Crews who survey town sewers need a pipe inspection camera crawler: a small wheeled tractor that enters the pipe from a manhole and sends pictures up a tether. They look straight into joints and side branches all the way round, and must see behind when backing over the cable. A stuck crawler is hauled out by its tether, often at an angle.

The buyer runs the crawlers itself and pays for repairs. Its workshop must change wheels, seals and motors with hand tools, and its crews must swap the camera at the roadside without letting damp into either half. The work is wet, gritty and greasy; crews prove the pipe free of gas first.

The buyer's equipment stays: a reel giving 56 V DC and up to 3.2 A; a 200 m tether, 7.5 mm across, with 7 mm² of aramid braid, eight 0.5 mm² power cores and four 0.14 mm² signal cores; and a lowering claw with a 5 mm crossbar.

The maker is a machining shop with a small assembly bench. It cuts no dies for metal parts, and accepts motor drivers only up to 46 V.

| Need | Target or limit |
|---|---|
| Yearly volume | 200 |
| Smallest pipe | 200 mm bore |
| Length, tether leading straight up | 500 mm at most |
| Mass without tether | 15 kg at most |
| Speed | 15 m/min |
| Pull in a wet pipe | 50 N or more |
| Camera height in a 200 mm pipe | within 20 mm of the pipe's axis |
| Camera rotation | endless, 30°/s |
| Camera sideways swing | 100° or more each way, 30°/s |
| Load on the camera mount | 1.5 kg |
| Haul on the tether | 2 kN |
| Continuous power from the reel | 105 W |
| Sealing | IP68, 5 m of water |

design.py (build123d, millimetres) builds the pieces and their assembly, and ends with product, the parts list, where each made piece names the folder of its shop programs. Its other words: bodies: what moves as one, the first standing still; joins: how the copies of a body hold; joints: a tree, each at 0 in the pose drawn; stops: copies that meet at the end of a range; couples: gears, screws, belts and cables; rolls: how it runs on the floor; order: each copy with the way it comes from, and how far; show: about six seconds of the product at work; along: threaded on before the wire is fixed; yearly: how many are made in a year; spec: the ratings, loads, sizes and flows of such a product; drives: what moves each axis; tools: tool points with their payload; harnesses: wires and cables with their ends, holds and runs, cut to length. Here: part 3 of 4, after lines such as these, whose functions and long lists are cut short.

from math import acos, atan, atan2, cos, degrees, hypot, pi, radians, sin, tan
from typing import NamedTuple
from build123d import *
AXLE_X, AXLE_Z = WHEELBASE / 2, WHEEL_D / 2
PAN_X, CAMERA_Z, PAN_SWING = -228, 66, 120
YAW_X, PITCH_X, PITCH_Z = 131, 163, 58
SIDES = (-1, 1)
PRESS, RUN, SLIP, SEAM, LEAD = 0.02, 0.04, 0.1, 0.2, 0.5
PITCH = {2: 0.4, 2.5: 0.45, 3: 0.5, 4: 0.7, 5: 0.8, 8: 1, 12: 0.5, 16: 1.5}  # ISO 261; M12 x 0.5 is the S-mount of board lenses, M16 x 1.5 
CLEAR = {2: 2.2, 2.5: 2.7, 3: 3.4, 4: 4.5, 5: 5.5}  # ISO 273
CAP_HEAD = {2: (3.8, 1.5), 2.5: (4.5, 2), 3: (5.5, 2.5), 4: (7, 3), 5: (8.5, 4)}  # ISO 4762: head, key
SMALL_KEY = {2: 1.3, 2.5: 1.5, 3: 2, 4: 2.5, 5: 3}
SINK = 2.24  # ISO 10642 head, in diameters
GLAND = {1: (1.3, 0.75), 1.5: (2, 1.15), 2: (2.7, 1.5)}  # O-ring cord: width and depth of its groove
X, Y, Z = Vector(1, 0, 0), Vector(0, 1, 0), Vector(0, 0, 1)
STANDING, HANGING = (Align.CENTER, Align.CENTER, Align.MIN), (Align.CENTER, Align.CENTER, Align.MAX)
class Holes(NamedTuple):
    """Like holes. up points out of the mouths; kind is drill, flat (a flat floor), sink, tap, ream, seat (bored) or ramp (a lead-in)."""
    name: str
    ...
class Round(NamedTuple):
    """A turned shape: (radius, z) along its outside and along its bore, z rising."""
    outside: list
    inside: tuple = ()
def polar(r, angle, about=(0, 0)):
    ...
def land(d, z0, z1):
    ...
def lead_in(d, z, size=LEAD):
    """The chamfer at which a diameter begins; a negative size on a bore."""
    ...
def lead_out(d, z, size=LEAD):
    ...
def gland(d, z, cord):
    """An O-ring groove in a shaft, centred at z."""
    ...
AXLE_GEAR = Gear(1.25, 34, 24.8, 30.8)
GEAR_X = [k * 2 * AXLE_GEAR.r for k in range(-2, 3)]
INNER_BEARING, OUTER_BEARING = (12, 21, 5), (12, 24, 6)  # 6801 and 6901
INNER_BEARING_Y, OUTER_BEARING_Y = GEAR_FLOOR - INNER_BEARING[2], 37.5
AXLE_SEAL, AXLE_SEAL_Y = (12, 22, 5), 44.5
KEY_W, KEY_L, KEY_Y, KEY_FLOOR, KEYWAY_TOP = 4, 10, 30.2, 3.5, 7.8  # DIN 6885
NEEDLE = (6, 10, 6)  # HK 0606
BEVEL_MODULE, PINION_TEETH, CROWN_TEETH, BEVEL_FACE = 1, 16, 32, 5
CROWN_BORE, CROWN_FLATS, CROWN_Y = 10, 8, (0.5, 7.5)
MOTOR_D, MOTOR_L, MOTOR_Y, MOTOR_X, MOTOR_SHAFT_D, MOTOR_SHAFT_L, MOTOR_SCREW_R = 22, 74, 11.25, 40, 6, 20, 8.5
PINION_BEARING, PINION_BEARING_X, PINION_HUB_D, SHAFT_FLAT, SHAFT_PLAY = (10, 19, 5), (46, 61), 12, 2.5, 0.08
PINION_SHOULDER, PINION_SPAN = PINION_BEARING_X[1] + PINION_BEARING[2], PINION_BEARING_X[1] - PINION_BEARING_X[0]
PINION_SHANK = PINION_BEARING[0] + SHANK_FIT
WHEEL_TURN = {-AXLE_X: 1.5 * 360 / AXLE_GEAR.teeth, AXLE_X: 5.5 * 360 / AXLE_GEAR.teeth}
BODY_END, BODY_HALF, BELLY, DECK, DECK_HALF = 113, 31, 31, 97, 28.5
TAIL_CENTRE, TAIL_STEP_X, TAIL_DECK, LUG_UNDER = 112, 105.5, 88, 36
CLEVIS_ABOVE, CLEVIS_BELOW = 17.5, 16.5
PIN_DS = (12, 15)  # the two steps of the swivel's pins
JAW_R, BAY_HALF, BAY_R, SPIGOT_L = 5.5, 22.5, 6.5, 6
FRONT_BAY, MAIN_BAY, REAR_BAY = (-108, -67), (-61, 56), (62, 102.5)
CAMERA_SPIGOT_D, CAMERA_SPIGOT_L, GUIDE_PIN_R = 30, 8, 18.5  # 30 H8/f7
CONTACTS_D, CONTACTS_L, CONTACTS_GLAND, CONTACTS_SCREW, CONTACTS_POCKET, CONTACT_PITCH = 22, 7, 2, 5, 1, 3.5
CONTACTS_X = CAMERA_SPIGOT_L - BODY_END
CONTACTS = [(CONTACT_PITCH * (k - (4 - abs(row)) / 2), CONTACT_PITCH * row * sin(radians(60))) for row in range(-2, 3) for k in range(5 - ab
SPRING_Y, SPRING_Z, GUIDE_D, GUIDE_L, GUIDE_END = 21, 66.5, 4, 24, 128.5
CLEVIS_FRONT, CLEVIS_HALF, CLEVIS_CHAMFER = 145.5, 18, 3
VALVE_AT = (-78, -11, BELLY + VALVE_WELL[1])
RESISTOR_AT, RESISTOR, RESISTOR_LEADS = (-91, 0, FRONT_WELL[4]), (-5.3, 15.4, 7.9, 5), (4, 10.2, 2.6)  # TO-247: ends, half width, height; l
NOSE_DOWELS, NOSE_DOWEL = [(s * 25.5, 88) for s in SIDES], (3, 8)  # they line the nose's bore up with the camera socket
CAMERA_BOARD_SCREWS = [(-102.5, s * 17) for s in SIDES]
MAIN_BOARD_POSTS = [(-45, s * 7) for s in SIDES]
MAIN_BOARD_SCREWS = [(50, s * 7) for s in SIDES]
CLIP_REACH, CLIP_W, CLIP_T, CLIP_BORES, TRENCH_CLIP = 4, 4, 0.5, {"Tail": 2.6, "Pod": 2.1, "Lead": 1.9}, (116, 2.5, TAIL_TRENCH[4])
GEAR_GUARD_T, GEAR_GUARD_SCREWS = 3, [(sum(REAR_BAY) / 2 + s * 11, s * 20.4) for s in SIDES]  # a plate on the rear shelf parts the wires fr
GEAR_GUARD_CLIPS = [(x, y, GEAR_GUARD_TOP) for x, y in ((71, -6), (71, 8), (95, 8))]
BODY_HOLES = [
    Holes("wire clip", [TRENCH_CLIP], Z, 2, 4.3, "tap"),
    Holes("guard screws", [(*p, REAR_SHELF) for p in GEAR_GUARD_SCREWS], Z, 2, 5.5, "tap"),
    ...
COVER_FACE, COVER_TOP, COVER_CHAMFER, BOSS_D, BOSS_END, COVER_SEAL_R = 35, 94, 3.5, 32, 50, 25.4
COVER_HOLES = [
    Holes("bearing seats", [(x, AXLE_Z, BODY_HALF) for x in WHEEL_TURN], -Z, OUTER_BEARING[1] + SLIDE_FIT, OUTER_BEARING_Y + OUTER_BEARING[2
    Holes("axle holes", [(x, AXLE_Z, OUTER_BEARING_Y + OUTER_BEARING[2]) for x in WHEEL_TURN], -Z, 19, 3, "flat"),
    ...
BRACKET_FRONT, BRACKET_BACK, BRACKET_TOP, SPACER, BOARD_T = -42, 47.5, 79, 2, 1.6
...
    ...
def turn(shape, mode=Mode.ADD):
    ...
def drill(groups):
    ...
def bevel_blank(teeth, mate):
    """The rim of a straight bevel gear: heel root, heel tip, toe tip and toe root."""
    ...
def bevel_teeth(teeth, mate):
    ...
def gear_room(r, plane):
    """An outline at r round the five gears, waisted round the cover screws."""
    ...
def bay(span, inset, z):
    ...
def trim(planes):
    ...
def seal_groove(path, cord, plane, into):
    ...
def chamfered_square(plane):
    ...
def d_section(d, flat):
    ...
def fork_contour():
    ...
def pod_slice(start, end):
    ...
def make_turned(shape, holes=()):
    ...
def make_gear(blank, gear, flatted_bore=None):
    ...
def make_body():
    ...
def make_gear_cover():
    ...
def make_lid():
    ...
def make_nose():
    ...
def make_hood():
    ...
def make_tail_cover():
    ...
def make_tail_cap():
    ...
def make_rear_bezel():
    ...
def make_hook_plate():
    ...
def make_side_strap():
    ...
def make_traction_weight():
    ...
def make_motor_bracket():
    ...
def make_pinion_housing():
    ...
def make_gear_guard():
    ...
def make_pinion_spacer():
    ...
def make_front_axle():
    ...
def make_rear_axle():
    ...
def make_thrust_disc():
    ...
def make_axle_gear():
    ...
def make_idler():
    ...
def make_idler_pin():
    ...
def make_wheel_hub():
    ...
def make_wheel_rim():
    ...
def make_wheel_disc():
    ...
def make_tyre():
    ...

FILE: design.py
def make_clevis():
    front = CLEVIS_FRONT - PITCH_X
    brow = degrees(atan2(CLEVIS_ABOVE, CHEEK_FLAT) - acos(CHEEK_R / hypot(CHEEK_FLAT, CLEVIS_ABOVE)))
    with BuildPart() as piece:
        with BuildSketch(Plane.XZ):  # the flat on top stops the fold upward, the lower corner the fold downward
            with BuildLine():
                Polyline(polar(CHEEK_R, brow), (CHEEK_FLAT, CLEVIS_ABOVE), (front, CLEVIS_ABOVE), (front, -CLEVIS_BELOW))
                FilletPolyline((front, -CLEVIS_BELOW), (CHEEK_R, -CLEVIS_BELOW), (CHEEK_R, 0), radius=CHEEK_CORNER)
                CenterArc((0, 0), CHEEK_R, 0, brow)
            make_face()
        extrude(amount=CLEVIS_HALF, both=True)
        chamfer([edge for k in (0, -1) for edge in piece.edges().group_by(Axis.Y)[k]], CHEEK_EDGE)
        trim([Plane((front + CLEVIS_CHAMFER, s * CLEVIS_HALF, 0), z_dir=(-1, s, 0)) for s in SIDES])
        with Locations((0, sum(SLOT_Y) / 2, 0)):
            Box(-2 * SLOT_FRONT, SLOT_Y[1] - SLOT_Y[0], 3 * CLEVIS_ABOVE, mode=Mode.SUBTRACT)
        with BuildSketch(level(-CLEVIS_BELOW)):
            add(pad(YAW_BACK, front, CLEVIS_HUB_R, 0))
            with Locations((YAW_BACK, 0)):
                Circle(CLEVIS_HUB_R)
        extrude(amount=CLEVIS_ABOVE + CLEVIS_BELOW)
        drill(CLEVIS_HOLES)
    return piece.part


def make_socket_block():
    with BuildPart() as piece:
        grow(chamfered_square(Plane.YZ.offset(CLEVIS_ABOVE)), X * (BLOCK_END - CLEVIS_ABOVE))
        with BuildSketch(flank(TONGUE_Y[1])):
            Circle(BLOCK_HALF)
            add(pad(0, CLEVIS_ABOVE, BLOCK_HALF, 0))
        extrude(amount=TONGUE_Y[1] - TONGUE_Y[0])
        drill(BLOCK_HOLES)
    return piece.part


def make_yaw_pin():
    return make_turned(YAW_PIN_SIZES.shape, YAW_PIN_HOLES)


def make_pitch_pin():
    return make_turned(PITCH_PIN_SIZES.shape, PITCH_PIN_SIZES.holes)


def make_port_screw():
    with BuildPart() as piece:
        turn(PORT_SCREW)
        cut(pad(-BUSH_D, BUSH_D, PORT_SLOT[0] / 2, 0, level(PORT_HEAD_TOP)), -Z * PORT_SLOT[1])
    return piece.part

def make_clevis_cap():
    return make_turned(CHEEK_CAP, CHEEK_CAP_HOLES)


def make_friction_shoe():
    back, ear, face = (x - YAW_X for x in SHOE_X)
    lip = polar(CLEVIS_HUB_R, 140)
    half = [lip, (face, lip[1] + (face - lip[0]) * tan(radians(50))), (face, SHOE_EAR), (ear, SHOE_EAR), (ear, SHOE_HALF - 1), (back, SHOE_HALF - 6)]
    with BuildPart() as piece:
        with BuildSketch() as plan:
            with BuildLine():
                Polyline(*half, *((x, -y) for x, y in half[::-1]))
                CenterArc((0, 0), CLEVIS_HUB_R, 140, 80)
            make_face()
            fillet([v for v in plan.vertices() if abs(v.X - ear) < 0.01 and abs(v.Y) < SHOE_HALF], 3.2)
        extrude(amount=SHOE_T / 2, both=True)
        drill(SHOE_HOLES)
    return piece.part


def make_shoe_spring():
    return make_ring(SPRING_OD - 2 * SPRING_WIRE, SPRING_OD, SPRING_FITTED)


def make_socket_flange():
    with BuildPart() as piece:
        turn(SOCKET_FLANGE)
        extrude(chamfered_square(Plane.XY), SOCKET_END, both=True, mode=Mode.INTERSECT)
        with BuildSketch(Plane((0, 0, CONTACT_FACE), x_dir=Y)) as key:
            add(d_section(PLUG_KEY_D, PLUG_KEY_FLAT))
            fillet(key.vertices().group_by(Axis.X)[-1], 2.6)
        extrude(amount=PLUG_KEY_END - CONTACT_FACE, mode=Mode.SUBTRACT)
        drill(SOCKET_FLANGE_HOLES)
    return piece.part


def make_plug_nose():
    with BuildPart() as piece:
        turn(PLUG_NOSE)
        cut(pad(CONTACT_FACE, PLUG_TIP_END, SOCKET_BORE / 2, 0, cheek_plane(PLUG_KEY_FLAT - SLIP)), Y * SOCKET_BORE)
        drill(PLUG_NOSE_HOLES)
    return piece.part


def make_coupling_ring():
    with BuildPart() as piece:
        turn(COUPLING_RING)
        with PolarLocations((RING_D + KNURL_CUTTER) / 2 - KNURL_DEPTH, KNURL_FLUTES, 180 / KNURL_FLUTES):
            Cylinder(KNURL_CUTTER / 2, RING_Z[1], align=STANDING, mode=Mode.SUBTRACT)
    return piece.part


def make_plug_barrel():
    return make_turned(PLUG_BARREL, PLUG_BARREL_HOLES)


def make_anchor_cone():
    with BuildPart() as piece:
        turn(ANCHOR_CONE)
        fillet(piece.edges().filter_by(GeomType.CIRCLE).group_by(Axis.Z)[0].sort_by(SortBy.RADIUS)[-1], CONE_RIM_R)
    return piece.part


def make_boot():
    return make_turned(BOOT)


def make_camera_barrel():
    with BuildPart() as piece:
        turn(CAMERA_BARREL)
        with BuildSketch(cheek_plane(-NECK_DOWEL_R)):  # notch for the spigot's dowel
            with Locations((NECK_END, 0)):
                SlotCenterToCenter(2 * (NECK_END - NECK_DOWEL_Z + SEAM), NECK_DOWEL[0] + SLIP)
        extrude(amount=-NECK_D / 2, mode=Mode.SUBTRACT)
        drill(BARREL_HOLES)
    return piece.part


def motor_room(start, end):
    with Locations((0, ROTATE_MOTOR_Y, start)):
        Cylinder(MOTOR_ROOM_D / 2, end - start, align=STANDING, mode=Mode.SUBTRACT)


def make_camera_spigot():
    with BuildPart() as piece:
        turn(CAMERA_SPIGOT)
        motor_room(NECK_START, SPIGOT_FLOOR)
        drill(CAMERA_SPIGOT_HOLES)
    return piece.part


def make_spindle():
    return make_turned(SPINDLE, SPINDLE_HOLES)


def make_slide_ring():
    return make_turned(SLIDE_RING)


def make_bearing_carrier():
    with BuildPart() as piece:
        turn(CARRIER)
        motor_room(BARREL_FLOOR, CARRIER_END)
        with BuildSketch(level(ROTATE_MOTOR_Z)):  # takes the motor's flange
            with Locations((0, ROTATE_MOTOR_Y)):
                SlotCenterToCenter(2 * EAR_X, EAR_W + 1)
        extrude(amount=CARRIER_TOP - ROTATE_MOTOR_Z, mode=Mode.SUBTRACT)
        with BuildSketch(level(BARREL_FLOOR)):  # passes the index sensor
            with Locations((0, -CARRIER_D / 2)):
                SlotCenterToCenter(CARRIER_D - 2 * INDEX_R, INDEX_NOTCH, rotation=90)
        extrude(amount=CARRIER_TOP - BARREL_FLOOR, mode=Mode.SUBTRACT)
        drill(CARRIER_HOLES)
    return piece.part


def make_fork():
    with BuildPart() as piece:
        revolve(fork_contour(), Axis.Z)
        with Locations((0, 0, FORK_FLOOR)):
            Box(3 * CAMERA_R, 2 * ARM_IN, 3 * CAMERA_R, align=HANGING, mode=Mode.SUBTRACT)
        turn(Round(FORK_PILOT), Mode.SUBTRACT)
        cut(pad(*FORK_ROOM[:4], Plane((0, *FORK_ROOM[4:]))), Z * (FORK_END - FORK_ROOM[5]))
        for s in SIDES:
            cut(pad(CHEEK_FRONT - SEAM, FORK_END, CAMERA_R, 0, cheek_plane(s * ARM_OUT)), Y * s * CAMERA_R)
            seal_groove(CHEEK_SEAL, 1, cheek_plane(s * ARM_OUT), -Y * s)
            with BuildSketch(Plane.YZ.offset(s * GUARD_X)):
                for start, end in GUARD_RECESSES:
                    with Locations(*((k * GUARD_Y, (start + end) / 2) for k in SIDES)):
                        SlotOverall(end - start, GUARD_RECESS_W, rotation=90)
            extrude(amount=s * (CAMERA_R - GUARD_X), mode=Mode.SUBTRACT)
        with BuildSketch(Plane.YZ.offset(-FORK_SLIT_FLOOR)):
            with Locations((0, FORK_SLIT_Z)):
                SlotOverall(FORK_SLIT_L, FORK_SLIT_W)
        extrude(amount=FORK_SLIT_FLOOR - CAMERA_R, mode=Mode.SUBTRACT)
        cut(pad(*FORK_WINDOW, cheek_plane(-ARM_OUT)), Y * FORK_WINDOW_DEPTH)
        with BuildSketch(cheek_plane(ARM_OUT)):  # takes the pan motor's flange
            with Locations((PAN_MOTOR_Z, 0)):
                SlotCenterToCenter(2 * EAR_X, EAR_W + SEAM, rotation=90)
        extrude(amount=-EAR_T, mode=Mode.SUBTRACT)
        drill(FORK_HOLES)
    return piece.part


def make_fork_cheek():
    with BuildPart() as piece:
        revolve(fork_contour(), Axis.Z)
        trim([Plane((0, ARM_OUT, 0), z_dir=-Y), Plane((0, 0, CHEEK_FRONT), z_dir=-Z)])
        cut(pad(*CHEEK_ROOM, cheek_plane(ARM_OUT)), Y * (CHEEK_STEP_Y - ARM_OUT))
        cut(pad(CHEEK_STEP, *CHEEK_ROOM[1:], cheek_plane(ARM_OUT)), Y * (CHEEK_CEILING - ARM_OUT))
        drill(CHEEK_HOLES)
    return piece.part


def make_pod_shell():
    with BuildPart() as piece:
        pod_slice(POD_SPLIT, POD_BACK)
        cut(pad(*SHELL_ROOM, level(POD_SPLIT)), Z * (POD_ROOM_Z[1] - POD_SPLIT))
        seal_groove(POD_SEAL, 1, level(POD_SPLIT), Z)
        for s, width in POD_GROOVES.items():
            cut(pad(POD_GROOVE_START, FORK_END, width / 2, 2.6, cheek_plane(s * POD_GROOVE_Y)), Y * s)
        drill(POD_SHELL_HOLES + POD_CLIP_HOLES)
    return piece.part


def make_pod_front():
    with BuildPart() as piece:
        pod_slice(POD_FACE, POD_SPLIT)
        cut(pad(*POD_ROOM, level(POD_SPLIT)), Z * (POD_ROOM_Z[0] - POD_SPLIT))
        drill(POD_FRONT_HOLES)
    return piece.part


def make_pan_gear():
    return make_gear(PAN_GEAR_BLANK, PAN_GEAR)


def make_drive_trunnion():
    with BuildPart() as piece:
        turn(DRIVE_TRUNNION)
        with BuildSketch(level(POD_GROOVE_Y)):  # two flats for the pod's groove
            Circle(TRUNNION_LAND)
            Rectangle(3 * TRUNNION_LAND, POD_GROOVES[1] - RUN, mode=Mode.SUBTRACT)
        extrude(amount=ARM_IN - POD_GROOVE_Y, mode=Mode.SUBTRACT)
        drill(DRIVE_TRUNNION_HOLES)
    return piece.part


def make_wire_trunnion():
    return make_turned(WIRE_TRUNNION)


def make_pan_idler():
    return make_gear(PAN_IDLER_BLANK, PAN_IDLER)


def make_camera_pinion():
    return make_gear(CAMERA_PINION_BLANK, CAMERA_PINION, PINION_BORE)


def make_rotation_gear():
    return make_gear(ROTATE_GEAR_BLANK, ROTATE_GEAR)


def make_board(plan, screws, m, thickness=BOARD_T, window=0):
    with BuildPart() as piece:
        with BuildSketch():
            add(pad(*plan[:4]))
            with Locations(*screws):
                Circle(CLEAR[m] / 2, mode=Mode.SUBTRACT)
            if window:
                Circle(window / 2, mode=Mode.SUBTRACT)
        extrude(amount=thickness)
    return piece.part


def make_main_board():
    return make_board(MAIN_BOARD, MAIN_BOARD_POSTS + MAIN_BOARD_SCREWS, 2.5)


def make_camera_board():
    return make_board(CAMERA_BOARD, CAMERA_BOARD_SCREWS, 2)


def make_lamp_board():
    return make_board(LAMP_BOARD, [(x, -y) for x, y in LAMP_SCREWS], 2, LAMP_BOARD_T, LENS_HOLE)


def make_contact_board():
    return make_ring(0, 2 * CONTACT_BOARD_R, CONTACT_BOARD_T)


# ---- Bought parts
def make_ring(bore, outside, width):
    return make_turned(Round(land(outside, 0, width), land(bore, 0, width)))


def make_tolerance_ring(shaft, bore, width):
    return make_ring(shaft - RUN, bore + RUN, width)


def make_screw(profile, key):
    top = profile[-1][1]
    with BuildPart() as piece:
        turn(Round(profile))
        with BuildSketch(level(top)):
            RegularPolygon(key / 2, 6, major_radius=False)
        extrude(amount=-0.6 * key, mode=Mode.SUBTRACT)
    return piece.part


def make_cap_screw(m, length):
    head, key = CAP_HEAD[m]
    return make_screw([*lead_in(m, -length, 0.12 * m), (m / 2, 0), (head / 2, 0), *lead_out(head, m, 0.1 * m)], key)


def make_sunk_screw(m, length):
    return make_screw([*lead_in(m, -length, 0.1 * m), (m / 2, (1 - SINK) * m / 2), (SINK * m / 2, 0)], SMALL_KEY[m])


def make_button_screw(m, length):
    return make_screw([*lead_in(m, -length, 0.12 * m), (m / 2, 0), *land(1.88 * m, 0, 0.08 * m), (0.86 * m, 0.22 * m), (0.38 * m, 0.56 * m)], SMALL_KEY[m])


def make_set_screw(m, length):
    return make_screw([*lead_in(m, -length, 0.12 * m), (m / 2, 0)], m / 2)


def make_lock_screw():
    m, length = LOCK_SCREW
    return make_screw([*lead_in(m, -length, (m - LOCK_TIP) / 2), (m / 2, 0)], m / 2)


def make_dowel(d, length):
    return make_turned(Round([*lead_in(d, 0, d / 10), *lead_out(d, length, d / 10)]))


def make_bearing_ring(sizes, outer):
    bore, outside, width = sizes
    race = bore + 0.32 * (outside - bore)
    return make_ring(race + SLIP, outside, width) if outer else make_ring(bore, race, width)


def make_lip_seal(bore, outside, width):
    return make_turned(Round(land(outside, 0, width), [(bore / 2 + 1, 0), *land(bore - 0.3, 0.2 * width, 0.3 * width), (bore / 2 + 0.7, 0.55 * width), *land(bore - 0.3, 0.8 * width, 0.9 * width), (bore / 2 + 1, width)]))


def make_o_ring(shaft, cord):
    """As it lies in the gland of a shaft of that diameter."""
    with BuildPart() as piece:
        Torus(shaft / 2 - GLAND[cord][1] + cord / 2, cord / 2)
    return piece.part


def make_laid_o_ring(sketch, cord):
    path = sketch.wire()
    with BuildPart() as piece:
        with BuildSketch(Plane(path @ 0, z_dir=path % 0)):
            Circle(cord / 2)
        sweep(path=path)
    return piece.part


def make_bay_o_ring(span):
    return make_laid_o_ring(bay(span, GLAND[1.5][1] - 1.5 / 2, 0), 1.5)


def make_key():
    with BuildPart() as piece:
        with BuildSketch(Plane.YZ.offset(KEY_FLOOR)):
            SlotOverall(KEY_L, KEY_W, rotation=90)
        extrude(amount=KEY_W)
    return piece.part


def make_drive_motor():
    with BuildPart() as piece:
        turn(Round([*lead_in(MOTOR_D, -MOTOR_L, 1), (MOTOR_D / 2, -37), (MOTOR_D / 2 - LEAD, -36.5), *land(MOTOR_D, -36, 0), *land(9 - RUN, 0, 2)], [*land(0, -MOTOR_L, -5), *land(MOTOR_SHAFT_D + RUN, -5, 2)]))
        drill([Holes("face screws", [(0, s * MOTOR_SCREW_R, 0) for s in SIDES], Z, 3, 5.5)])
    return piece.part


def make_drive_shaft():
    with BuildPart() as piece:
        turn(Round(land(MOTOR_SHAFT_D, -5, 5)))
        grow(d_section(MOTOR_SHAFT_D, SHAFT_FLAT), Z * MOTOR_SHAFT_L)
    return piece.part


def make_bevel_pinion():
    rim = bevel_blank(PINION_TEETH, CROWN_TEETH)
    back, shoulder = PINION_BEARING_X[0] - AXLE_X, PINION_SHOULDER - AXLE_X
    with BuildPart() as piece:
        turn(Round([*lead_in(PINION_SHANK, back, 0.3), (PINION_SHANK / 2, shoulder), *land(PINION_HUB_D, shoulder, rim[0][1]), *rim]))
        bevel_teeth(PINION_TEETH, CROWN_TEETH)
        cut(d_section(MOTOR_SHAFT_D + SHAFT_PLAY, SHAFT_FLAT + SHAFT_PLAY / 2), Z * back)
    return piece.part


def make_bevel_wheel():
    rim = bevel_blank(CROWN_TEETH, PINION_TEETH)
    back, hub = (y - MOTOR_Y for y in CROWN_Y)
    with BuildPart() as piece:
        turn(Round([(rim[0][0], back), *rim, *land(17, rim[-1][1], hub)]))
        bevel_teeth(CROWN_TEETH, PINION_TEETH)
        with BuildSketch():
            Circle(CROWN_BORE / 2)
            Rectangle(CROWN_FLATS, 2 * CROWN_BORE, mode=Mode.INTERSECT)
        extrude(amount=back, mode=Mode.SUBTRACT)
    return piece.part


def make_camera_motor():
    with BuildPart() as piece:
        Cylinder(SMALL_MOTOR_D / 2, SMALL_MOTOR_L, align=HANGING)
        with BuildSketch():
            SlotCenterToCenter(2 * EAR_X, EAR_W)
        extrude(amount=-EAR_T)
        drill([Holes("ears", [(s * EAR_X, 0, 0) for s in SIDES], Z, CLEAR[2], EAR_T), Holes("output", [(0, 0, 0)], Z, SMALL_SHAFT + RUN, 3)])
    return piece.part


def make_camera_motor_shaft():
    with BuildPart() as piece:
        turn(Round(land(SMALL_SHAFT, -3, 0)))
        grow(d_section(SMALL_SHAFT, SMALL_FLAT), Z * (max(PINION_SET) + CAMERA_PINION.end))
    return piece.part

def make_slip_ring_stator():
    _, start, end = SLIP_RING_Z
    return make_turned(Round(land(SLIP_RING_D - RUN, start, end), [*land(SPINDLE_BORE, start, start + 4), *land(0, start + 4, end)]))


def make_slip_ring_rotor():
    return make_turned(Round(land(SPINDLE_BORE - RUN, SLIP_RING_Z[0], SLIP_RING_Z[1] + 4)))


def make_circlip():
    groove, thickness, width, lug = CIRCLIP
    with BuildPart() as piece:
        with BuildSketch():
            Circle(groove / 2 + width)
            with Locations(*(polar((groove + lug) / 2, s * 20) for s in SIDES)):
                Circle(lug / 2)
                Circle(width / 2, mode=Mode.SUBTRACT)
            Circle(groove / 2, mode=Mode.SUBTRACT)
            add(pad(0, groove, 1, 0), mode=Mode.SUBTRACT)
        extrude(amount=thickness)
    return piece.part


def make_imaging_module():
    return make_turned(Round([*land(IMAGER_D, 0, IMAGER_L), *land(11, IMAGER_L, LENS_THREAD[0]), *land(12, *LENS_THREAD)]))


def make_lamp_lens():
    return make_turned(Round(land(LAMP_LENS[0], 0, LAMP_LENS[1]), [*land(LED_ROOM[0], 0, LED_ROOM[1]), *land(0, LED_ROOM[1], LAMP_LENS[1])]))


def make_camera_socket_insert():
    with BuildPart() as piece:
        turn(Round([((CONTACTS_D - RUN) / 2, 0), *gland(CONTACTS_D - RUN, CONTACTS_GLAND, 1.5), *lead_out(CONTACTS_D - RUN, CONTACTS_L, 0.3)]))
        with Locations(*CONTACTS):
            Cylinder(0.5, SPIGOT_END - CONTACT_BOARD_Z, align=HANGING)
        drill([Holes("screw pocket", [(0, CONTACTS_D / 2, CONTACTS_SCREW)], Y, 3 + SLIP, CONTACTS_POCKET, "flat")])
    return piece.part


def make_rear_lamp():
    with BuildPart() as piece:
        Cylinder(1.5, 2, align=STANDING)
        fillet(piece.edges().sort_by(Axis.Z)[-1], 1.2)
        Box(3.45, 3.45, 0.7, align=STANDING)
        Box(*REAR_LAMP_BOARD, align=HANGING)
    return piece.part


def make_brake_resistor():
    length, pitch, height = RESISTOR_LEADS
    with BuildPart() as piece:
        grow(pad(*RESISTOR[:3], 0), Z * RESISTOR[3])
        with Locations(*((RESISTOR[1] + length / 2, s * pitch / 2, height) for s in SIDES)):
            Box(length, 1.5, 0.8)
        drill([Holes("screw", [(0, 0, RESISTOR[3])], Z, CLEAR[3], RESISTOR[3])])
    return piece.part


def make_heat_pad():  # at its free thickness; the lid presses it onto the part below
    with BuildPart() as piece:
        Box(*HEAT_PAD, align=HANGING)
    return piece.part


def make_cable_gland():  # tightened on the jacket
    d, length, flats, height = CABLE_GLAND
    with BuildPart() as piece:
        turn(Round([*land(d, -length, 0), *lead_out(d, height, 2)]))
        for start, end in ((0, 4), (8, height - 3)):
            with BuildSketch(level(start)):
                RegularPolygon(flats / 2, 6, major_radius=False)
            extrude(amount=end - start)
        drill([Holes("cable", [(0, 0, height)], Z, CABLE_D, height + length)])
    return piece.part


def make_board_post():
    with BuildPart() as piece:
        with BuildSketch():
            RegularPolygon(2.5, 6, major_radius=False)
        extrude(amount=POST_L)
        Cylinder(2.5 / 2, 4.5, align=HANGING)
        drill([Holes("board screw", [(0, 0, POST_L)], Z, 2.5, 8)])
    return piece.part


def make_disc_spring():  # at its free height; the cheek presses it flatter
    bore, outside, thickness, height = DISC_SPRING
    return make_turned(Round(land(outside, 0, thickness), land(bore, height - thickness, height)))


def make_wire_clip(bore):
    eye = bore / 2 + CLIP_T
    with BuildPart() as piece:
        grow(pad(-CLIP_W / 2, CLIP_REACH, CLIP_W / 2, 0), Z * CLIP_T)
        with BuildSketch(Plane.XZ):
            with Locations((CLIP_REACH, eye)):
                Circle(eye)
                Circle(bore / 2 + PRESS, mode=Mode.SUBTRACT)
        extrude(amount=CLIP_W / 2, both=True)
        drill([Holes("screw", [(0, 0, CLIP_T)], Z, CLEAR[2], CLIP_T)])
    return piece.part


def make_fill_valve():
    with BuildPart() as piece:
        turn(Round([*land(5, -5, 0), (3.5, 0), *lead_out(7, 8)], [*land(2, -5, 6), *land(0, 6, 8)]))
        with BuildSketch():
            RegularPolygon(4, 6, major_radius=False)
        extrude(amount=3)
        with BuildSketch(level(8)):  # the cap takes a hexagon key
            RegularPolygon(1.5, 6, major_radius=False)
        extrude(amount=-1.4, mode=Mode.SUBTRACT)
    return piece.part


def make_shrink_sleeve():
    path = Edge.make_circle(SLEEVE_BEND_R, Plane((SLEEVE_BEND_R, 0, BOOT_Z[2]), x_dir=-X, z_dir=Y), 0, SLEEVE_BEND)
    stations = [Plane(path @ t, x_dir=Y, z_dir=path % t) for t in (0, 0.25, 0.5, 0.75, 1)]
    with BuildPart() as piece:
        for k, station in enumerate(stations):
            with BuildSketch(station):
                Circle((SLEEVE_DS[0] + (SLEEVE_DS[1] - SLEEVE_DS[0]) * k / 4) / 2)
        loft()
        with Locations(Plane((SLEEVE_BEND_R, 0, BOOT_Z[2]), z_dir=Y)):
            Torus(SLEEVE_BEND_R, HOSE_D / 2 + SLIP, mode=Mode.SUBTRACT)
        turn(Round(land(SLEEVE_DS[0] + 0.5, *BOOT_Z[1:]), [(r + RUN, z) for r, z in BOOT.outside[-2:]]))
    return piece.part


# ---- Places
def frame(origin, z_dir, x_dir=None):
    return Plane(origin, x_dir=x_dir, z_dir=z_dir).location


def side(s, x=0, y=0, turned=0, z=AXLE_Z):
    return frame((x, s * y, z), Y * s, -X * s) * Rot(0, 0, turned)


def wheels(y=0):
    """Left front, left rear, right front, right rear."""
    return [side(s, x, y, turned) for s in SIDES for x, turned in WHEEL_TURN.items()]


def seats(groups, name, kind, places=(Location(),), lift=0):
    return [place * frame(Vector(mouth) + g.up * lift, g.up) for place in places for g in groups if (g.name, g.kind) == (name, kind) for mouth in g.mouths]


def pan_axis(s=1, z=0, y=0):
    return CAMERA * frame((0, s * y, z), Y * s, Z)


def spot(place, *point):
    return [round(v, 2) for v in (place * Pos(*point)).position]


def heading(place, way=Z):
    return [round(v, 4) for v in (place * Pos(way)).position - place.position]


CAMERA, PLUG, SWIVEL = frame((PAN_X, 0, CAMERA_Z), X, Y), frame((PITCH_X + BLOCK_END - FLANGE_Z[0], 0, PITCH_Z), X, Y), Pos(PITCH_X, 0, PITCH_Z)
COVERS, STRAPS = [side(s, z=0) for s in SIDES], [side(s, STRAP_X, z=0) for s in SIDES]
IDLERS = [side(s, x, turned=k * 180 / AXLE_GEAR.teeth) for s in SIDES for k, x in enumerate(GEAR_X[1:-1])]
MOTORS = [frame((MOTOR_X, s * MOTOR_Y, AXLE_Z), X, -Y * s) for s in SIDES]
SHAFTS = [place * Rot(0, 0, 180 / PINION_TEETH - WHEEL_TURN[AXLE_X] * CROWN_TEETH / PINION_TEETH) for place in MOTORS]
PINIONS = [place * Pos(0, 0, AXLE_X - MOTOR_X) for place in SHAFTS]
PINION_BEARINGS = [frame((x, *axis), X) for axis in MOTOR_AXES for x in PINION_BEARING_X]
YAW_PIN, PITCH_PIN = frame((YAW_X, 0, LUG_UNDER), Z, PASSAGE), frame((PITCH_X, CLEVIS_HALF, PITCH_Z), -Y, X)
SWIVEL_PINS = [(YAW_PIN, YAW_PIN_SIZES), (PITCH_PIN, PITCH_PIN_SIZES)]
PIN_SEALS = [[place * Pos(0, 0, pin.seals[k][1]) for place, pin in SWIVEL_PINS] for k in range(3)]
LOCK_SCREWS = [frame(LOCK_CENTRE + way * ((NECK_D - LOCK_SCREW[0] + LOCK_TIP) / 2 + LOCK_DRAW + LOCK_SCREW[1]), way) for way in LOCK_WAYS]
VALVES = [frame(VALVE_AT, -Z), CAMERA * frame(CAMERA_VALVE_AT, X)]
CLEVIS_CAP = frame((PITCH_X, CHEEK_CAP_T - CLEVIS_HALF, PITCH_Z), -Y, X)
SLEEVE = PLUG * Rot(0, 0, SLEEVE_LEAN)
CAMERA_MOTORS = [CAMERA * Pos(0, ROTATE_MOTOR_Y, ROTATE_MOTOR_Z) * Rot(180, 0, 0), pan_axis(1, PAN_MOTOR_Z, ARM_OUT) * Rot(0, 0, 90)]
CAMERA_SHAFTS = [place * Rot(0, 0, 180 / CAMERA_PINION.teeth * k) for place, k in zip(CAMERA_MOTORS, (1, 0))]
CLIPS = {"Tail": [frame(TRENCH_CLIP, Z, -Y), frame(GEAR_GUARD_CLIPS[0], Z, Y)], "Lead": [frame(p, Z, -Y) for p in GEAR_GUARD_CLIPS[1:]], "Pod": [CAMERA * frame(POD_CLIP, -Z, -Y)]}
WIRE_BUSH = SWIVEL * frame(BLOCK_PASSAGE, -X)
CHEEKS = [CAMERA, CAMERA * Rot(0, 0, 180)]
FACE_SEAL_SET = GLAND[1][1] - 1 / 2  # of a 1 mm cord's centre below its face

if __name__ == "__main__":
    def each(piece, places):
        return [place * piece for place in places]

    assembly = Compound(children=[
        Location() * make_body(),  # Body-1
        *each(make_gear_cover(), COVERS),  # Gear cover
        *each(make_laid_o_ring(gear_room(COVER_SEAL_R, level(BODY_HALF - GLAND[2][1] + 1)), 2), COVERS),  # Gear cover O-ring
        *each(make_sunk_screw(3, 8), seats(COVER_HOLES, "cover screws", "sink", COVERS)),  # Cover screw
        Location() * make_lid(),  # Lid-1
        Pos(0, 0, DECK - SPIGOT_L / 2) * make_bay_o_ring(MAIN_BAY),  # Lid O-ring-1
        *each(make_heat_pad(), [Pos(boss) for boss in HEAT_BOSSES]),  # Heat pad
        *each(make_cap_screw(3, 6), seats(LID_HOLES, "lid screws", "drill")),  # Lid screw
        Location() * make_nose(),  # Nose-1
        Location() * make_hood(),  # Hood-1
        Pos(0, 0, DECK - SPIGOT_L / 2) * make_bay_o_ring(FRONT_BAY),  # Hood O-ring-1
        *each(make_cap_screw(3, 12), seats(NOSE_HOLES, "nose screws", "drill")),  # Nose screw
        *each(make_dowel(*NOSE_DOWEL), seats(BODY_HOLES, "nose dowels", "ream", lift=-NOSE_DOWEL[1] / 2)),  # Nose dowel
        Location() * make_tail_cover(),  # Tail cover-1
        Pos(0, 0, DECK - SPIGOT_L / 2) * make_bay_o_ring(REAR_BAY),  # Tail cover O-ring-1
        Location() * make_tail_cap(),  # Tail cap-1
        Pos(0, 0, TAIL_DECK + FACE_SEAL_SET) * make_laid_o_ring(pad(*CAP_SEAL), 1),  # Tail cap O-ring-1
        *each(make_cap_screw(5, 12), seats(CAP_HOLES, "tail cap screws", "drill")),  # Tail cap screw
        REAR_FACE.location * make_rear_bezel(),  # Rear bezel-1
        frame((REAR_WINDOW_X, *REAR_EYE), X) * make_ring(0, REAR_EYE_D, WINDOW_T),  # Rear window-1
        frame((REAR_WINDOW_X - SEAM, *REAR_EYE), -X) * make_ring(0, REAR_EYE_D, REAR_CAMERA_L),  # Rear camera-1
        frame((CAP_ROOM[1] - SLIP, *REAR_LAMP), X, Y) * make_rear_lamp(),  # Rear lamp-1
        frame((REAR_GUIDE[2], *REAR_LAMP), X) * make_ring(0, *REAR_GUIDE[:2]),  # Rear lamp window-1
        *each(make_fill_valve(), VALVES),  # Fill valve
        Location() * make_hook_plate(),  # Hook plate-1
        *each(make_sunk_screw(3, 8), seats(HOOK_HOLES, "lid screws", "sink")),  # Hook plate screw
        *each(make_side_strap(), STRAPS),  # Side strap
        *each(make_sunk_screw(3, 6), seats(STRAP_HOLES, "leg screws", "sink", STRAPS)),  # Leg screw
        *each(make_sunk_screw(5, 16), seats(STRAP_HOLES, "weight screws", "sink", STRAPS)),  # Weight screw
        Location() * make_traction_weight(),  # Traction weight-1
        Location() * make_motor_bracket(),  # Motor bracket-1
        seats(BRACKET_HOLES, "floor screws", "drill")[0] * make_cap_screw(4, 12),  # Saddle screw-1
        seats(BRACKET_HOLES, "floor screws", "drill")[1] * make_cap_screw(4, 40),  # Bracket screw-1
        Location() * make_pinion_housing(),  # Pinion housing-1
        *each(make_cap_screw(3, 12), seats(HOUSING_HOLES, "housing screws", "drill")),  # Housing screw
        *each(make_drive_motor(), MOTORS),  # Drive motor
        *each(make_drive_shaft(), SHAFTS),  # Drive motor shaft
        *each(make_sunk_screw(3, 10), seats(BRACKET_HOLES, "motor screws", "sink")),  # Motor screw
        *each(make_bevel_pinion(), PINIONS),  # Bevel pinion
        *each(make_bearing_ring(PINION_BEARING, True), PINION_BEARINGS),  # Pinion bearing outer ring
        *each(make_bearing_ring(PINION_BEARING, False), PINION_BEARINGS),  # Pinion bearing inner ring
        *each(make_pinion_spacer(), PINION_BEARINGS[::2]),  # Pinion spacer
        *each(make_bevel_wheel(), wheels(MOTOR_Y)[1::2]),  # Bevel gear
        *each(make_front_axle(), wheels()[::2]),  # Front axle
        *each(make_rear_axle(), wheels()[1::2]),  # Rear axle
        side(-1, AXLE_X) * make_thrust_disc(),  # Thrust disc-1
        Location() * make_gear_guard(),  # Gear guard-1
        *each(make_cap_screw(2, 8), seats(BODY_HOLES, "guard screws", "tap", lift=GEAR_GUARD_T)),  # Guard screw
        *each(make_key(), wheels(KEY_Y)),  # Axle key
        *each(make_axle_gear(), wheels()),  # Axle gear
        *each(make_idler(), IDLERS),  # Idler gear
        *each(make_idler_pin(), IDLERS),  # Idler pin
        *each(make_ring(*NEEDLE), [place * Pos(0, 0, AXLE_GEAR.start) for place in IDLERS]),  # Needle bearing
        *each(make_bearing_ring(INNER_BEARING, True), wheels(INNER_BEARING_Y)),  # Body bearing outer ring
        *each(make_bearing_ring(INNER_BEARING, False), wheels(INNER_BEARING_Y)),  # Body bearing inner ring
        *each(make_bearing_ring(OUTER_BEARING, True), wheels(OUTER_BEARING_Y)),  # Cover bearing outer ring
        *each(make_bearing_ring(OUTER_BEARING, False), wheels(OUTER_BEARING_Y)),  # Cover bearing inner ring
        *each(make_lip_seal(*AXLE_SEAL), wheels(AXLE_SEAL_Y)),  # Axle seal
        *each(make_wheel_hub(), wheels()),  # Wheel hub
        *each(make_ring(5.3, 15, 1.2), wheels(HUB_END)),  # Hub washer
        *each(make_cap_screw(5, 10), wheels(HUB_END + 1.2)),  # Hub screw
        *each(make_wheel_rim(), wheels()),  # Wheel rim
        *each(make_tyre(), wheels()),  # Tyre
        *each(make_wheel_disc(), wheels()),  # Wheel disc
        *each(make_sunk_screw(4, 12), seats(DISC_HOLES, "disc screws", "sink", wheels())),  # Disc screw
        *each(make_cap_screw(5, 12), seats(RIM_HOLES, "wheel screws", "drill", wheels())),  # Wheel screw
        Pos(0, 0, MAIN_BOARD[4]) * make_main_board(),  # Main board-1
        *each(make_board_post(), seats(BODY_HOLES, "board posts", "tap")),  # Board post
        *each(make_ring(CLEAR[2.5], 5, SPACER), seats(HOUSING_HOLES, "board screws", "tap") + seats(BODY_HOLES, "camera board screws", "tap")),  # Board spacer
        *each(make_cap_screw(2.5, 8), [Pos(*p, MAIN_BOARD[4] + BOARD_T) for p in MAIN_BOARD_POSTS + MAIN_BOARD_SCREWS]),  # Main board screw
        Pos(RESISTOR_AT) * make_brake_resistor(),  # Brake resistor-1
        Pos(RESISTOR_AT) * Pos(0, 0, RESISTOR[3]) * make_cap_screw(3, 10),  # Resistor screw-1
        Pos(0, 0, CAMERA_BOARD[4]) * make_camera_board(),  # Camera board-1
        *each(make_cap_screw(2, 8), seats(BODY_HOLES, "camera board screws", "tap", lift=SPACER + BOARD_T)),  # Camera board screw
        CAMERA * Pos(0, 0, SPIGOT_END) * make_camera_socket_insert(),  # Camera socket insert-1
        CAMERA * Pos(0, 0, SPIGOT_END + CONTACTS_GLAND) * make_o_ring(CONTACTS_D - RUN, 1.5),  # Insert O-ring-1
        Pos(CONTACTS_X + CONTACTS_SCREW, 0, CAMERA_Z + CONTACTS_D / 2 - CONTACTS_POCKET + PIN_SCREW_L) * make_set_screw(3, PIN_SCREW_L),  # Insert screw-1
        SWIVEL * make_clevis(),  # Clevis-1
        YAW_PIN * make_yaw_pin(),  # Yaw pin-1
        PITCH_PIN * make_pitch_pin(),  # Pitch pin-1
        *each(make_o_ring(PIN_DS[0] - RUN, 1), PIN_SEALS[0]),  # Pin tip O-ring
        *each(make_o_ring(PIN_DS[1] - RUN, 1), PIN_SEALS[1]),  # Pin seat O-ring
        *each(make_o_ring(PIN_DS[1] - RUN, 1.5), PIN_SEALS[2]),  # Pin O-ring
        frame((YAW_X + PIN_KEY_R + PIN_SCREW_L, 0, PITCH_Z - PIN_KEY_DROP), X) * make_set_screw(3, PIN_SCREW_L),  # Pin screw-1
        SWIVEL * frame((0, PORT_Y, 0), X) * make_port_screw(),  # Port screw-1
        CLEVIS_CAP * make_clevis_cap(),  # Clevis cap-1
        CLEVIS_CAP * Pos(0, 0, CHEEK_CAP_GLAND) * make_o_ring(CHEEK_ROOM_D - RUN, 1),  # Clevis cap O-ring-1
        *each(make_sunk_screw(2, 6), seats(CHEEK_CAP_HOLES, "cap screws", "sink", [CLEVIS_CAP])),  # Clevis cap screw
        Pos(YAW_X, 0, SPRING_Z) * make_friction_shoe(),  # Friction shoe-1
        *each(make_shoe_spring(), seats(BODY_HOLES, "spring guides", "ream")),  # Shoe spring
        *each(make_dowel(GUIDE_D, GUIDE_L), seats(BODY_HOLES, "spring guides", "ream", lift=GUIDE_END - GUIDE_L - BODY_END)),  # Guide pin
        SWIVEL * make_socket_block(),  # Socket block-1
        SWIVEL * frame((0, TONGUE_Y[1] - DISC_SPRING_SEAT, 0), Y) * make_disc_spring(),  # Friction spring-1
        WIRE_BUSH * make_ring(CLIP_BORES["Tail"], BUSH_D + SEAM, BUSH_L),  # Wire bush-1
        *each(make_wire_clip(CLIP_BORES["Tail"]), CLIPS["Tail"]),  # Tail clip
        *each(make_wire_clip(CLIP_BORES["Lead"]), CLIPS["Lead"]),  # Lead clip
        *each(make_wire_clip(CLIP_BORES["Pod"]), CLIPS["Pod"]),  # Pod clip
        *each(make_cap_screw(2, 4), [place * Pos(0, 0, CLIP_T) for places in CLIPS.values() for place in places]),  # Clip screw
        PLUG * make_socket_flange(),  # Socket flange-1
        PLUG * Pos(0, 0, FLANGE_GLAND) * make_o_ring(SOCKET_BORE - RUN, 1.5),  # Flange O-ring-1
        *each(make_button_screw(3, 12), [PLUG * Pos(*p, FLANGE_Z[1]) for p in FLANGE_SCREWS]),  # Flange screw
        PLUG * make_ring(0, INSERT_D - SLIP, CONTACT_FACE),  # Tether socket insert-1
        PLUG * Pos(0, 0, CONTACT_FACE) * make_ring(0, INSERT_D - SLIP, PLUG_INSERT_END - CONTACT_FACE),  # Tether plug insert-1
        PLUG * make_plug_nose(),  # Plug nose-1
        PLUG * Pos(0, 0, PLUG_GLAND) * make_o_ring(SOCKET_BORE - RUN, 1),  # Plug O-ring-1
        PLUG * Pos(0, 0, NOSE_END) * make_cable_gland(),  # Cable gland-1
        PLUG * make_coupling_ring(),  # Coupling ring-1
        PLUG * make_plug_barrel(),  # Plug barrel-1
        *each(make_sunk_screw(4, 8), seats(PLUG_BARREL_HOLES, "barrel screws", "sink", [PLUG])),  # Barrel screw
        PLUG * make_anchor_cone(),  # Anchor cone-1
        PLUG * make_turned(Round(CONE_SEAT, CONE_TAPER)),  # Anchor potting-1
        PLUG * make_boot(),  # Boot-1
        SLEEVE * make_shrink_sleeve(),  # Shrink sleeve-1
        CAMERA * make_camera_barrel(),  # Camera barrel-1
        CAMERA * make_camera_spigot(),  # Camera spigot-1
        CAMERA * Pos(0, 0, NECK_GLAND) * make_o_ring(NECK_BORE - 2 * RUN, 1),  # Neck O-ring-1

        CAMERA * frame((0, -NECK_DOWEL_R, NECK_DOWEL_Z), -Y) * make_dowel(*NECK_DOWEL),  # Neck dowel-1
        *each(make_sunk_screw(2.5, 5), seats(BARREL_HOLES, "neck screws", "sink", [CAMERA], -SEAM)),  # Neck screw
        CAMERA * Pos(0, 0, SPIGOT_GLAND) * make_o_ring(CAMERA_SPIGOT_D - RUN, 1.5),  # Spigot O-ring-1
        CAMERA * Pos(0, 0, CONTACT_BOARD_Z) * Rot(180, 0, 0) * make_contact_board(),  # Contact board-1
        CAMERA * Pos(0, -GUIDE_PIN_R, SPIGOT_SHOULDER - 3) * make_dowel(2, 6),  # Camera guide pin-1
        *each(make_lock_screw(), LOCK_SCREWS),  # Camera lock screw
        CAMERA * make_slide_ring(),  # Slide ring-1
        CAMERA * make_spindle(),  # Spindle-1
        CAMERA * Pos(0, 0, SPINDLE_GLAND) * make_o_ring(SPINDLE_PILOT - RUN, 1),  # Spindle O-ring-1
        *each(make_sunk_screw(2, 6), seats(SPINDLE_HOLES, "fork screws", "sink", [CAMERA])),  # Spindle screw
        CAMERA * Pos(0, 0, ROTATE_SEAL_Z) * make_lip_seal(*ROTATE_SEAL),  # Spindle seal-1
        CAMERA * Pos(0, 0, ROTATE_BEARING_Z) * make_bearing_ring(ROTATE_BEARING, True),  # Spindle bearing outer ring-1
        CAMERA * Pos(0, 0, ROTATE_BEARING_Z) * make_bearing_ring(ROTATE_BEARING, False),  # Spindle bearing inner ring-1
        CAMERA * Pos(0, 0, ROTATE_BUSH_Z) * make_ring(*ROTATE_BUSH),  # Spindle bush-1
        CAMERA * make_rotation_gear(),  # Rotation gear-1
        CAMERA * Pos(0, 0, ROTATE_GEAR.start) * make_tolerance_ring(*ROTATE_CLUTCH),  # Rotation clutch ring-1
        CAMERA * Pos(0, -INDEX_R, SPINDLE_FLANGE - SEAM - INDEX_MAGNET[1]) * make_ring(0, *INDEX_MAGNET),  # Index magnet-1
        CAMERA * Pos(0, -INDEX_R, INDEX_Z) * make_ring(0, *INDEX_SENSOR),  # Index sensor-1
        CAMERA * Pos(0, 0, ROTATE_GEAR.end) * make_circlip(),  # Circlip-1
        CAMERA * make_bearing_carrier(),  # Bearing carrier-1
        *each(make_cap_screw(2.5, 20), [CAMERA * Pos(*p, CARRIER_TOP) for p in CARRIER_SCREWS]),  # Carrier screw
        CAMERA * make_slip_ring_stator(),  # Slip ring stator-1
        CAMERA * make_slip_ring_rotor(),  # Slip ring rotor-1
        *each(make_camera_motor(), CAMERA_MOTORS),  # Camera motor
        *each(make_camera_motor_shaft(), CAMERA_SHAFTS),  # Camera motor shaft
        *each(make_camera_pinion(), [place * Pos(0, 0, z) for place, z in zip(CAMERA_SHAFTS, PINION_SET)]),  # Camera pinion
        *each(make_cap_screw(2, 5), [place * frame((s * EAR_X, 0, z), up) for place, z, up in zip(CAMERA_MOTORS, (-EAR_T, 0), (-Z, Z)) for s in SIDES]),  # Camera motor screw
        CAMERA * make_fork(),  # Fork-1
        *each(make_fork_cheek(), CHEEKS),  # Fork cheek
        *each(make_laid_o_ring(pad(*CHEEK_SEAL, cheek_plane(ARM_OUT - FACE_SEAL_SET)), 1), CHEEKS),  # Cheek O-ring
        *each(make_cap_screw(2, 6), seats(CHEEK_HOLES, "cheek screws", "drill", CHEEKS)),  # Cheek screw
        *each(make_bearing_ring(PAN_BEARING, True), [pan_axis(s, 0, PAN_SHOULDER) for s in (1, -1)]),  # Pan bearing outer ring
        *each(make_bearing_ring(PAN_BEARING, False), [pan_axis(s, 0, PAN_SHOULDER) for s in (1, -1)]),  # Pan bearing inner ring
        pan_axis(1) * make_pan_gear(),  # Pan gear-1
        pan_axis(1, 0, PAN_GEAR.start) * make_tolerance_ring(*PAN_CLUTCH),  # Pan clutch ring-1
        pan_axis(1) * make_drive_trunnion(),  # Drive trunnion-1
        pan_axis(1) * Pos(STOP_PIN_R, 0, PAN_GEAR.end - STOP_PIN_SET) * make_dowel(*STOP_PIN),  # Pan stop pin-1
        pan_axis(-1) * make_wire_trunnion(),  # Wire trunnion-1
        *each(make_o_ring(TRUNNION_SEAT, 1), [pan_axis(s, 0, TRUNNION_SEAL_Y) for s in (1, -1)]),  # Trunnion O-ring
        *each(make_lip_seal(*PAN_SEAL), [pan_axis(s, 0, ARM_IN) for s in (1, -1)]),  # Pan seal
        *each(make_pan_idler(), [pan_axis(1, z) * Rot(0, 0, 180 / PAN_IDLER.teeth * k) for k, z in enumerate(PAN_IDLER_Z, 1)]),  # Pan idler gear
        *each(make_dowel(3, 8), seats(FORK_HOLES, "idler pins", "ream", [CAMERA], -3)),  # Pan idler pin
        CAMERA * make_pod_shell(),  # Pod shell-1
        CAMERA * make_pod_front(),  # Pod front-1
        CAMERA * Pos(0, 0, POD_SPLIT + FACE_SEAL_SET) * make_laid_o_ring(pad(*POD_SEAL), 1),  # Pod O-ring-1
        *each(make_cap_screw(2, 12), seats(POD_SHELL_HOLES, "pod screws", "flat", [CAMERA], -POD_WELL)),  # Pod screw
        CAMERA * Pos(0, 0, POD_FACE + LEAD) * make_ring(0, LENS_WINDOW, WINDOW_T),  # Lens window-1
        *each(make_ring(0, LAMP_WINDOW, LAMP_WINDOW_L), [CAMERA * Pos(s * LAMP_X, 0, LAMP_SEAT - LAMP_WINDOW_L) for s in SIDES]),  # Lamp window
        *each(make_lamp_lens(), [CAMERA * frame((s * LAMP_X, 0, POD_ROOM_Z[0]), -Z) for s in SIDES]),  # Lamp lens
        CAMERA * frame((0, 0, IMAGER_BACK), -Z, X) * make_imaging_module(),  # Imaging module-1
        CAMERA * Pos(0, 0, POD_ROOM_Z[0] + LAMP_BOARD_T) * Rot(180, 0, 0) * make_lamp_board(),  # Lamp board-1
        *each(make_cap_screw(2, 5), [CAMERA * Pos(*p, POD_ROOM_Z[0] + LAMP_BOARD_T) for p in LAMP_SCREWS]),  # Lamp board screw
    ])


# ---- The product
def copies(name, *numbers):
    return [f"{name}-{k}" for k in numbers]


def all_of(name, count, first=1):
    return copies(name, *range(first, first + count))


def numbered(k, *names):
    return [f"{name}-{k}" for name in names]


def rings(name, k):
    return numbered(k, f"{name} bearing outer ring", f"{name} bearing inner ring")


def thread(male, d, start, end, pitch=None):
    start, end = ([0, 0, p] if isinstance(p, (int, float)) else list(p) for p in (start, end))
    return {"male": male, "d": d, "pitch": pitch or PITCH[d], "from": start, "to": end}


def made(material, finish, *names):
    return {name: {"folder": name.lower().replace(" ", "_"), "material": material, "finish": finish} for name in names}


def bought(name, material, finish, grams, *threads):
    return {"bought": name, "material": material, "finish": finish, "grams": grams, **({"threads": list(threads)} if threads else {})}


def put(what, way=None, travel=30, **more):
    return {"put": [what] if isinstance(what, str) else what, **({"from": list(way), "travel": travel} if way is not None else {}), **more}


def stretch(what):
    return put(what, in_place="opened")


def group(name, *steps):
    return {"group": name, "steps": list(steps)}


def hinge(name, on, at, axis, moves=None, **more):
    return {"name": name, "type": "hinge", "on": on, "moves": moves or name, "at": list(at), "axis": list(axis), **more}


def mesh(follower, driver, ratio):
    return {"follows": follower[0], "drive": driver[0], "ratio": ratio, "between": [follower[1], driver[1]]}


DRIVE_MOTOR = "brushless gear motor 22 mm 36 V 40 W with Hall sensors, thermistor and 90:1 planetary head, 2 Nm at 89 rpm"
CAMERA_MOTOR = "DC gear motor 10 mm 12 V 1 W with 700:1 steel planetary head, 0.2 Nm at 14 rpm, 0.4 Nm for moments, magnetic encoder and JST SH socket"
SLIP_RING = "capsule slip ring 12.5 mm, 12 ways of 1 A, with leads"
PIECES = {
    **made("brass C360", "chrome", "Body", "Lid", "Nose", "Hood", "Tail cover", "Tail cap", "Traction weight"),
    **made("brass C360", "black paint", "Socket block"),
    **made("brass C360", "brass", "Pan gear", "Pan idler gear", "Rotation gear", "Port screw"),
    **made("stainless steel 303", "stainless steel", "Gear cover", "Side strap", "Wheel hub", "Wheel disc", "Clevis", "Clevis cap", "Socket flange", "Plug nose", "Coupling ring",
           "Plug barrel", "Anchor cone", "Camera spigot", "Camera pinion", "Pinion spacer"),
    **made("stainless steel 304", "stainless steel", "Hook plate", "Rear bezel", "Shoe spring"),
    **made("stainless steel 420", "stainless steel", "Front axle", "Rear axle", "Spindle", "Drive trunnion", "Wire trunnion"),
    **made("case-hardening steel 16MnCr5", "steel", "Axle gear", "Idler gear"),
    **made("bearing steel 100Cr6", "steel", "Idler pin"),
    **made("phosphor bronze", "bronze", "Yaw pin", "Pitch pin", "Friction shoe", "Thrust disc"),
    **made("aluminium 6061-T6", "aluminium", "Motor bracket", "Pinion housing", "Wheel rim", "Camera barrel", "Bearing carrier", "Fork", "Pod shell", "Gear guard"),
    **made("aluminium 6061-T6", "#b4aec6 paint", "Pod front"),
    **made("aluminium 6061-T6", "#e6c992 paint", "Fork cheek"),
    **made("acetal (POM)", "black plastic", "Slide ring"),
    **made("rubber NBR", "black rubber", "Tyre", "Boot"),
    **made("FR4", "green plastic", "Main board", "Camera board", "Lamp board", "Contact board"),
    **{name: {"bought": standard, "finish": "stainless steel"} for standard, names in {
        "ISO10642 M2x6": ["Clevis cap screw", "Spindle screw"], "ISO10642 M2.5x5": ["Neck screw"], "ISO10642 M3x8": ["Cover screw", "Hook plate screw"], "ISO10642 M3x10": ["Motor screw"],
        "ISO10642 M3x6": ["Leg screw"], "ISO10642 M4x8": ["Barrel screw"], "ISO10642 M4x12": ["Disc screw"], "ISO10642 M5x16": ["Weight screw"],
        "ISO4762 M2x4": ["Clip screw"], "ISO4762 M2x5": ["Camera motor screw", "Lamp board screw"], "ISO4762 M2x6": ["Cheek screw"], "ISO4762 M2x8": ["Camera board screw", "Guard screw"], "ISO4762 M2.5x20": ["Carrier screw"],
        "ISO4762 M2x12": ["Pod screw"], "ISO4762 M2.5x8": ["Main board screw"], "ISO4762 M3x6": ["Lid screw"], "ISO4762 M3x10": ["Resistor screw"], "ISO4762 M3x12": ["Nose screw", "Housing screw"],
        "ISO4762 M4x12": ["Saddle screw"], "ISO4762 M4x40": ["Bracket screw"], "ISO4762 M5x10": ["Hub screw"], "ISO4762 M5x12": ["Tail cap screw", "Wheel screw"], "ISO7380 M3x12 A4-80": ["Flange screw"],
        "ISO4026 M3x5": ["Pin screw", "Insert screw"], "MAGNET 5x1": ["Index magnet"],
        "ISO2338 4x24": ["Guide pin"], "ISO2338 2x6": ["Camera guide pin"], "ISO2338 2x4": ["Pan stop pin"], "ISO2338 2.5x4": ["Neck dowel"], "ISO2338 3x8": ["Pan idler pin", "Nose dowel"],
        "BEARING 6800": ["Pinion bearing outer ring", "Pinion bearing inner ring"], "BEARING 6902": ["Spindle bearing outer ring", "Spindle bearing inner ring"],
        "BEARING 6801": ["Body bearing outer ring", "Body bearing inner ring"], "BEARING 6901": ["Cover bearing outer ring", "Cover bearing inner ring"]}.items() for name in names},
    **{f"{name} O-ring": bought(f"O-ring {size} NBR 70", "rubber NBR", "black rubber", grams) for name, size, grams in (
        ("Gear cover", "170 x 2", 2.1), ("Lid", "96 x 1.5", 0.7), ("Hood", "48 x 1.5", 0.35), ("Tail cover", "48 x 1.5", 0.35), ("Tail cap", "32 x 1", 0.1), ("Pin", "12.5 x 1.5", 0.09),
        ("Clevis cap", "15 x 1", 0.05), ("Flange", "17.5 x 1.5", 0.13), ("Plug", "18 x 1", 0.06), ("Neck", "38 x 1", 0.12), ("Spigot", "27 x 1.5", 0.2), ("Spindle", "34 x 1", 0.1),
        ("Pin tip", "10 x 1", 0.03), ("Pin seat", "13 x 1", 0.04), ("Insert", "19 x 1.5", 0.14), ("Cheek", "47 x 1", 0.15), ("Trunnion", "6.3 x 1", 0.02), ("Pod", "36 x 1", 0.11))},
    "Spindle bush": bought("oil-filled sintered bronze bush ISO 2795 10 x 14 x 10", "sintered bronze", "bronze", 5),
    "Pan bearing outer ring": bought("ball bearing 6700, 10 x 15 x 3", "steel", "steel", 0.9),
    "Pan bearing inner ring": bought("ball bearing 6700, 10 x 15 x 3", "steel", "steel", 0.5),
    "Pan seal": bought("double-lip pressure shaft seal 10 x 14 x 3 NBR", "rubber NBR", "black rubber", 0.5),
    "Camera lock screw": bought("cone-point set screw DIN 914 M5 x 10, A4", "stainless steel", "stainless steel", 1.1, thread(True, LOCK_SCREW[0], 0, (LOCK_SCREW[0] - LOCK_TIP) / 2 - LOCK_SCREW[1])),
    "Anchor potting": bought("epoxy potting resin, soaked into the tether's braid", "epoxy resin", "yellow plastic", 0.2),
    "Needle bearing": bought("needle bearing HK 0606", "steel", "steel", 1.5),
    "Axle seal": bought("double-lip pressure shaft seal 12 x 22 x 5 NBR", "rubber NBR", "black rubber", 3),
    "Spindle seal": bought("double-lip pressure shaft seal 17 x 23 x 3 NBR", "rubber NBR", "black rubber", 1.3),
    "Axle key": bought("parallel key DIN 6885 A 4 x 4 x 10", "steel", "steel", 1.1),
    "Hub washer": bought("large washer ISO 7093 5.3 x 15, A2", "stainless steel", "stainless steel", 1.5),
    "Circlip": bought("circlip DIN 471 12 x 1", "spring steel", "blackened steel", 0.5),
    "Drive motor": bought(DRIVE_MOTOR, "steel", "black paint", 175, *(thread(False, 3, (0, s * MOTOR_SCREW_R, 0), (0, s * MOTOR_SCREW_R, -5.5)) for s in SIDES)),
    "Drive motor shaft": bought(DRIVE_MOTOR, "steel", "steel", 6),
    "Bevel pinion": bought("hardened bevel gear, module 1, 16 teeth, 1:2, ground 10 mm shank and flatted bore to order", "steel", "steel", 14),
    "Bevel gear": bought("hardened bevel gear, module 1, 32 teeth, 2:1, bore with two flats to order", "steel", "steel", 23),
    "Camera motor": bought(CAMERA_MOTOR, "steel", "steel", 12),
    "Camera motor shaft": bought(CAMERA_MOTOR, "steel", "steel", 0.5),
    "Rotation clutch ring": bought("tolerance ring 12 x 13.5 x 3, slips at 0.6 Nm", "stainless steel", "stainless steel", 0.2),
    "Pan clutch ring": bought("tolerance ring 11 x 12.5 x 3, slips at 0.55 Nm", "stainless steel", "stainless steel", 0.2),
    "Index sensor": bought("Hall sensor in a 4 x 18 sleeve, 3.3 V, with leads", "brass", "nickel", 1),
    "Brake resistor": bought("thick-film power resistor TO-247, 33 ohm", "PBT-GF30", "black plastic", 3.5),
    "Heat pad": bought("thermal gap pad 6 x 10 x 3, soft silicone of 3 W/mK, insulating, adhesive on one side", "silicone", "blue rubber", 0.55),
    "Cable gland": bought("cable gland M16 x 1.5, IP68 to 10 bar, for 5 to 9 mm, with O-ring", "brass", "nickel", 20, thread(True, CABLE_GLAND[0], 0, -CABLE_GLAND[1])),
    "Slip ring stator": bought(SLIP_RING, "PC", "black plastic", 4),
    "Slip ring rotor": bought(SLIP_RING, "PC", "black plastic", 1),
    "Imaging module": bought("colour camera module 14 mm round, 12 V 0.7 W, composite video, M12 liquid lens with remote focus from 10 mm, serial command", "PC", "black plastic", 6, thread(True, 12, *LENS_THREAD)),
    "Rear camera": bought("colour camera module 7 mm, 3.3 V 0.2 W, composite video", "PC", "black plastic", 1),
    "Rear lamp": bought("white power LED 3535 on a 6 x 8 aluminium board, 1 W, 110 lm", "aluminium", "white plastic", 0.3),
    "Rear lamp window": bought("polished glass light guide 5 x 5", "glass", "clear", 0.25),
    "Lens window": bought("sapphire window 14 x 1.5", "glass", "clear", 0.9),
    "Lamp window": bought("toughened glass window 11 x 4", "glass", "clear", 0.95),
    "Lamp lens": bought("LED collimator lens 9.9 x 6.8 with holder, 45 degree beam", "acrylic", "clear", 0.5),
    "Rear window": bought("sapphire window 7 x 1.5", "glass", "clear", 0.2),
    "Fill valve": bought("fill valve M5 with sealing ring and socket cap", "brass", "nickel", 3, thread(True, 5, 0, -5)),
    "Board post": bought("hexagon standoff M2.5 x 40, male-female", "brass", "brass", 7, thread(True, 2.5, 0, -4.5), thread(False, 2.5, POST_L - 8, POST_L)),
    "Friction spring": {**bought("disc spring DIN 2093 C 25 x 12.2 x 0.7, stainless", "stainless steel", "stainless steel", 2), "flexible": True},
    **{f"{name} clip": bought(f"nylon P-clip {bore} mm", "PA6", "white plastic", 0.04) for name, bore in CLIP_BORES.items()},
    "Wire bush": bought("split cable bush NBR, for a 2.5 mm bundle in a 10 mm hole", "rubber NBR", "black rubber", 0.4),
    "Board spacer": bought("nylon spacer 2.7 x 5 x 2", "PA6", "white plastic", 0.03),
    "Camera socket insert": bought("bulkhead contact insert 22 mm, gas-tight to 3 bar unmated, 19 spring pins of 1 A, solder cups", "PBT-GF30", "black plastic", 6),
    "Tether socket insert": bought("contact insert 16 mm, 12 gilded pins of 5 A, two sets of four bridged, keyed, 6 solder cups", "PBT-GF30", "black plastic", 3),
    "Tether plug insert": bought("contact insert 16 mm, 12 gilded sockets of 5 A, keyed, solder cups for 0.5 mm2", "PBT-GF30", "black plastic", 4),
    "Shrink sleeve": bought("adhesive-lined heavy-wall shrink sleeve 33/8", "rubber", "black rubber", 11),
}
for name, threads in {"Socket flange": [(True, COUPLING, RING_Z[0], COUPLING_END)], "Coupling ring": [(False, COUPLING, RING_Z[0], RING_THREAD_END)],
                      "Port screw": [(True, PORT_THREAD, PORT_THREAD_START, PORT_SEAT - 1.5)]}.items():
    PIECES[name]["threads"] = [thread(*sizes, FINE_PITCH) for sizes in threads]

SIDE_NAMES = ("left", "right")
WHEEL_NAMES = [f"{hand} {end} wheel" for hand in SIDE_NAMES for end in ("front", "rear")]
IDLER_NAMES = [f"{hand} idler {k}" for hand in SIDE_NAMES for k in (1, 2, 3)]
TRAINS = [[(WHEEL_NAMES[2 * i + 1], f"Axle gear-{2 * i + 2}"), *((IDLER_NAMES[3 * i + k - 1], f"Idler gear-{3 * i + k}") for k in (3, 2, 1)), (WHEEL_NAMES[2 * i], f"Axle gear-{2 * i + 1}")] for i in (0, 1)]
PAN_TRAIN = [("pan", "Pan gear-1", PAN_GEAR), ("pan idler 1", "Pan idler gear-1", PAN_IDLER), ("pan idler 2", "Pan idler gear-2", PAN_IDLER), ("pan pinion", "Camera pinion-2", CAMERA_PINION)]
PIN_PARTS = ("Pin tip O-ring", "Pin seat O-ring", "Pin O-ring")
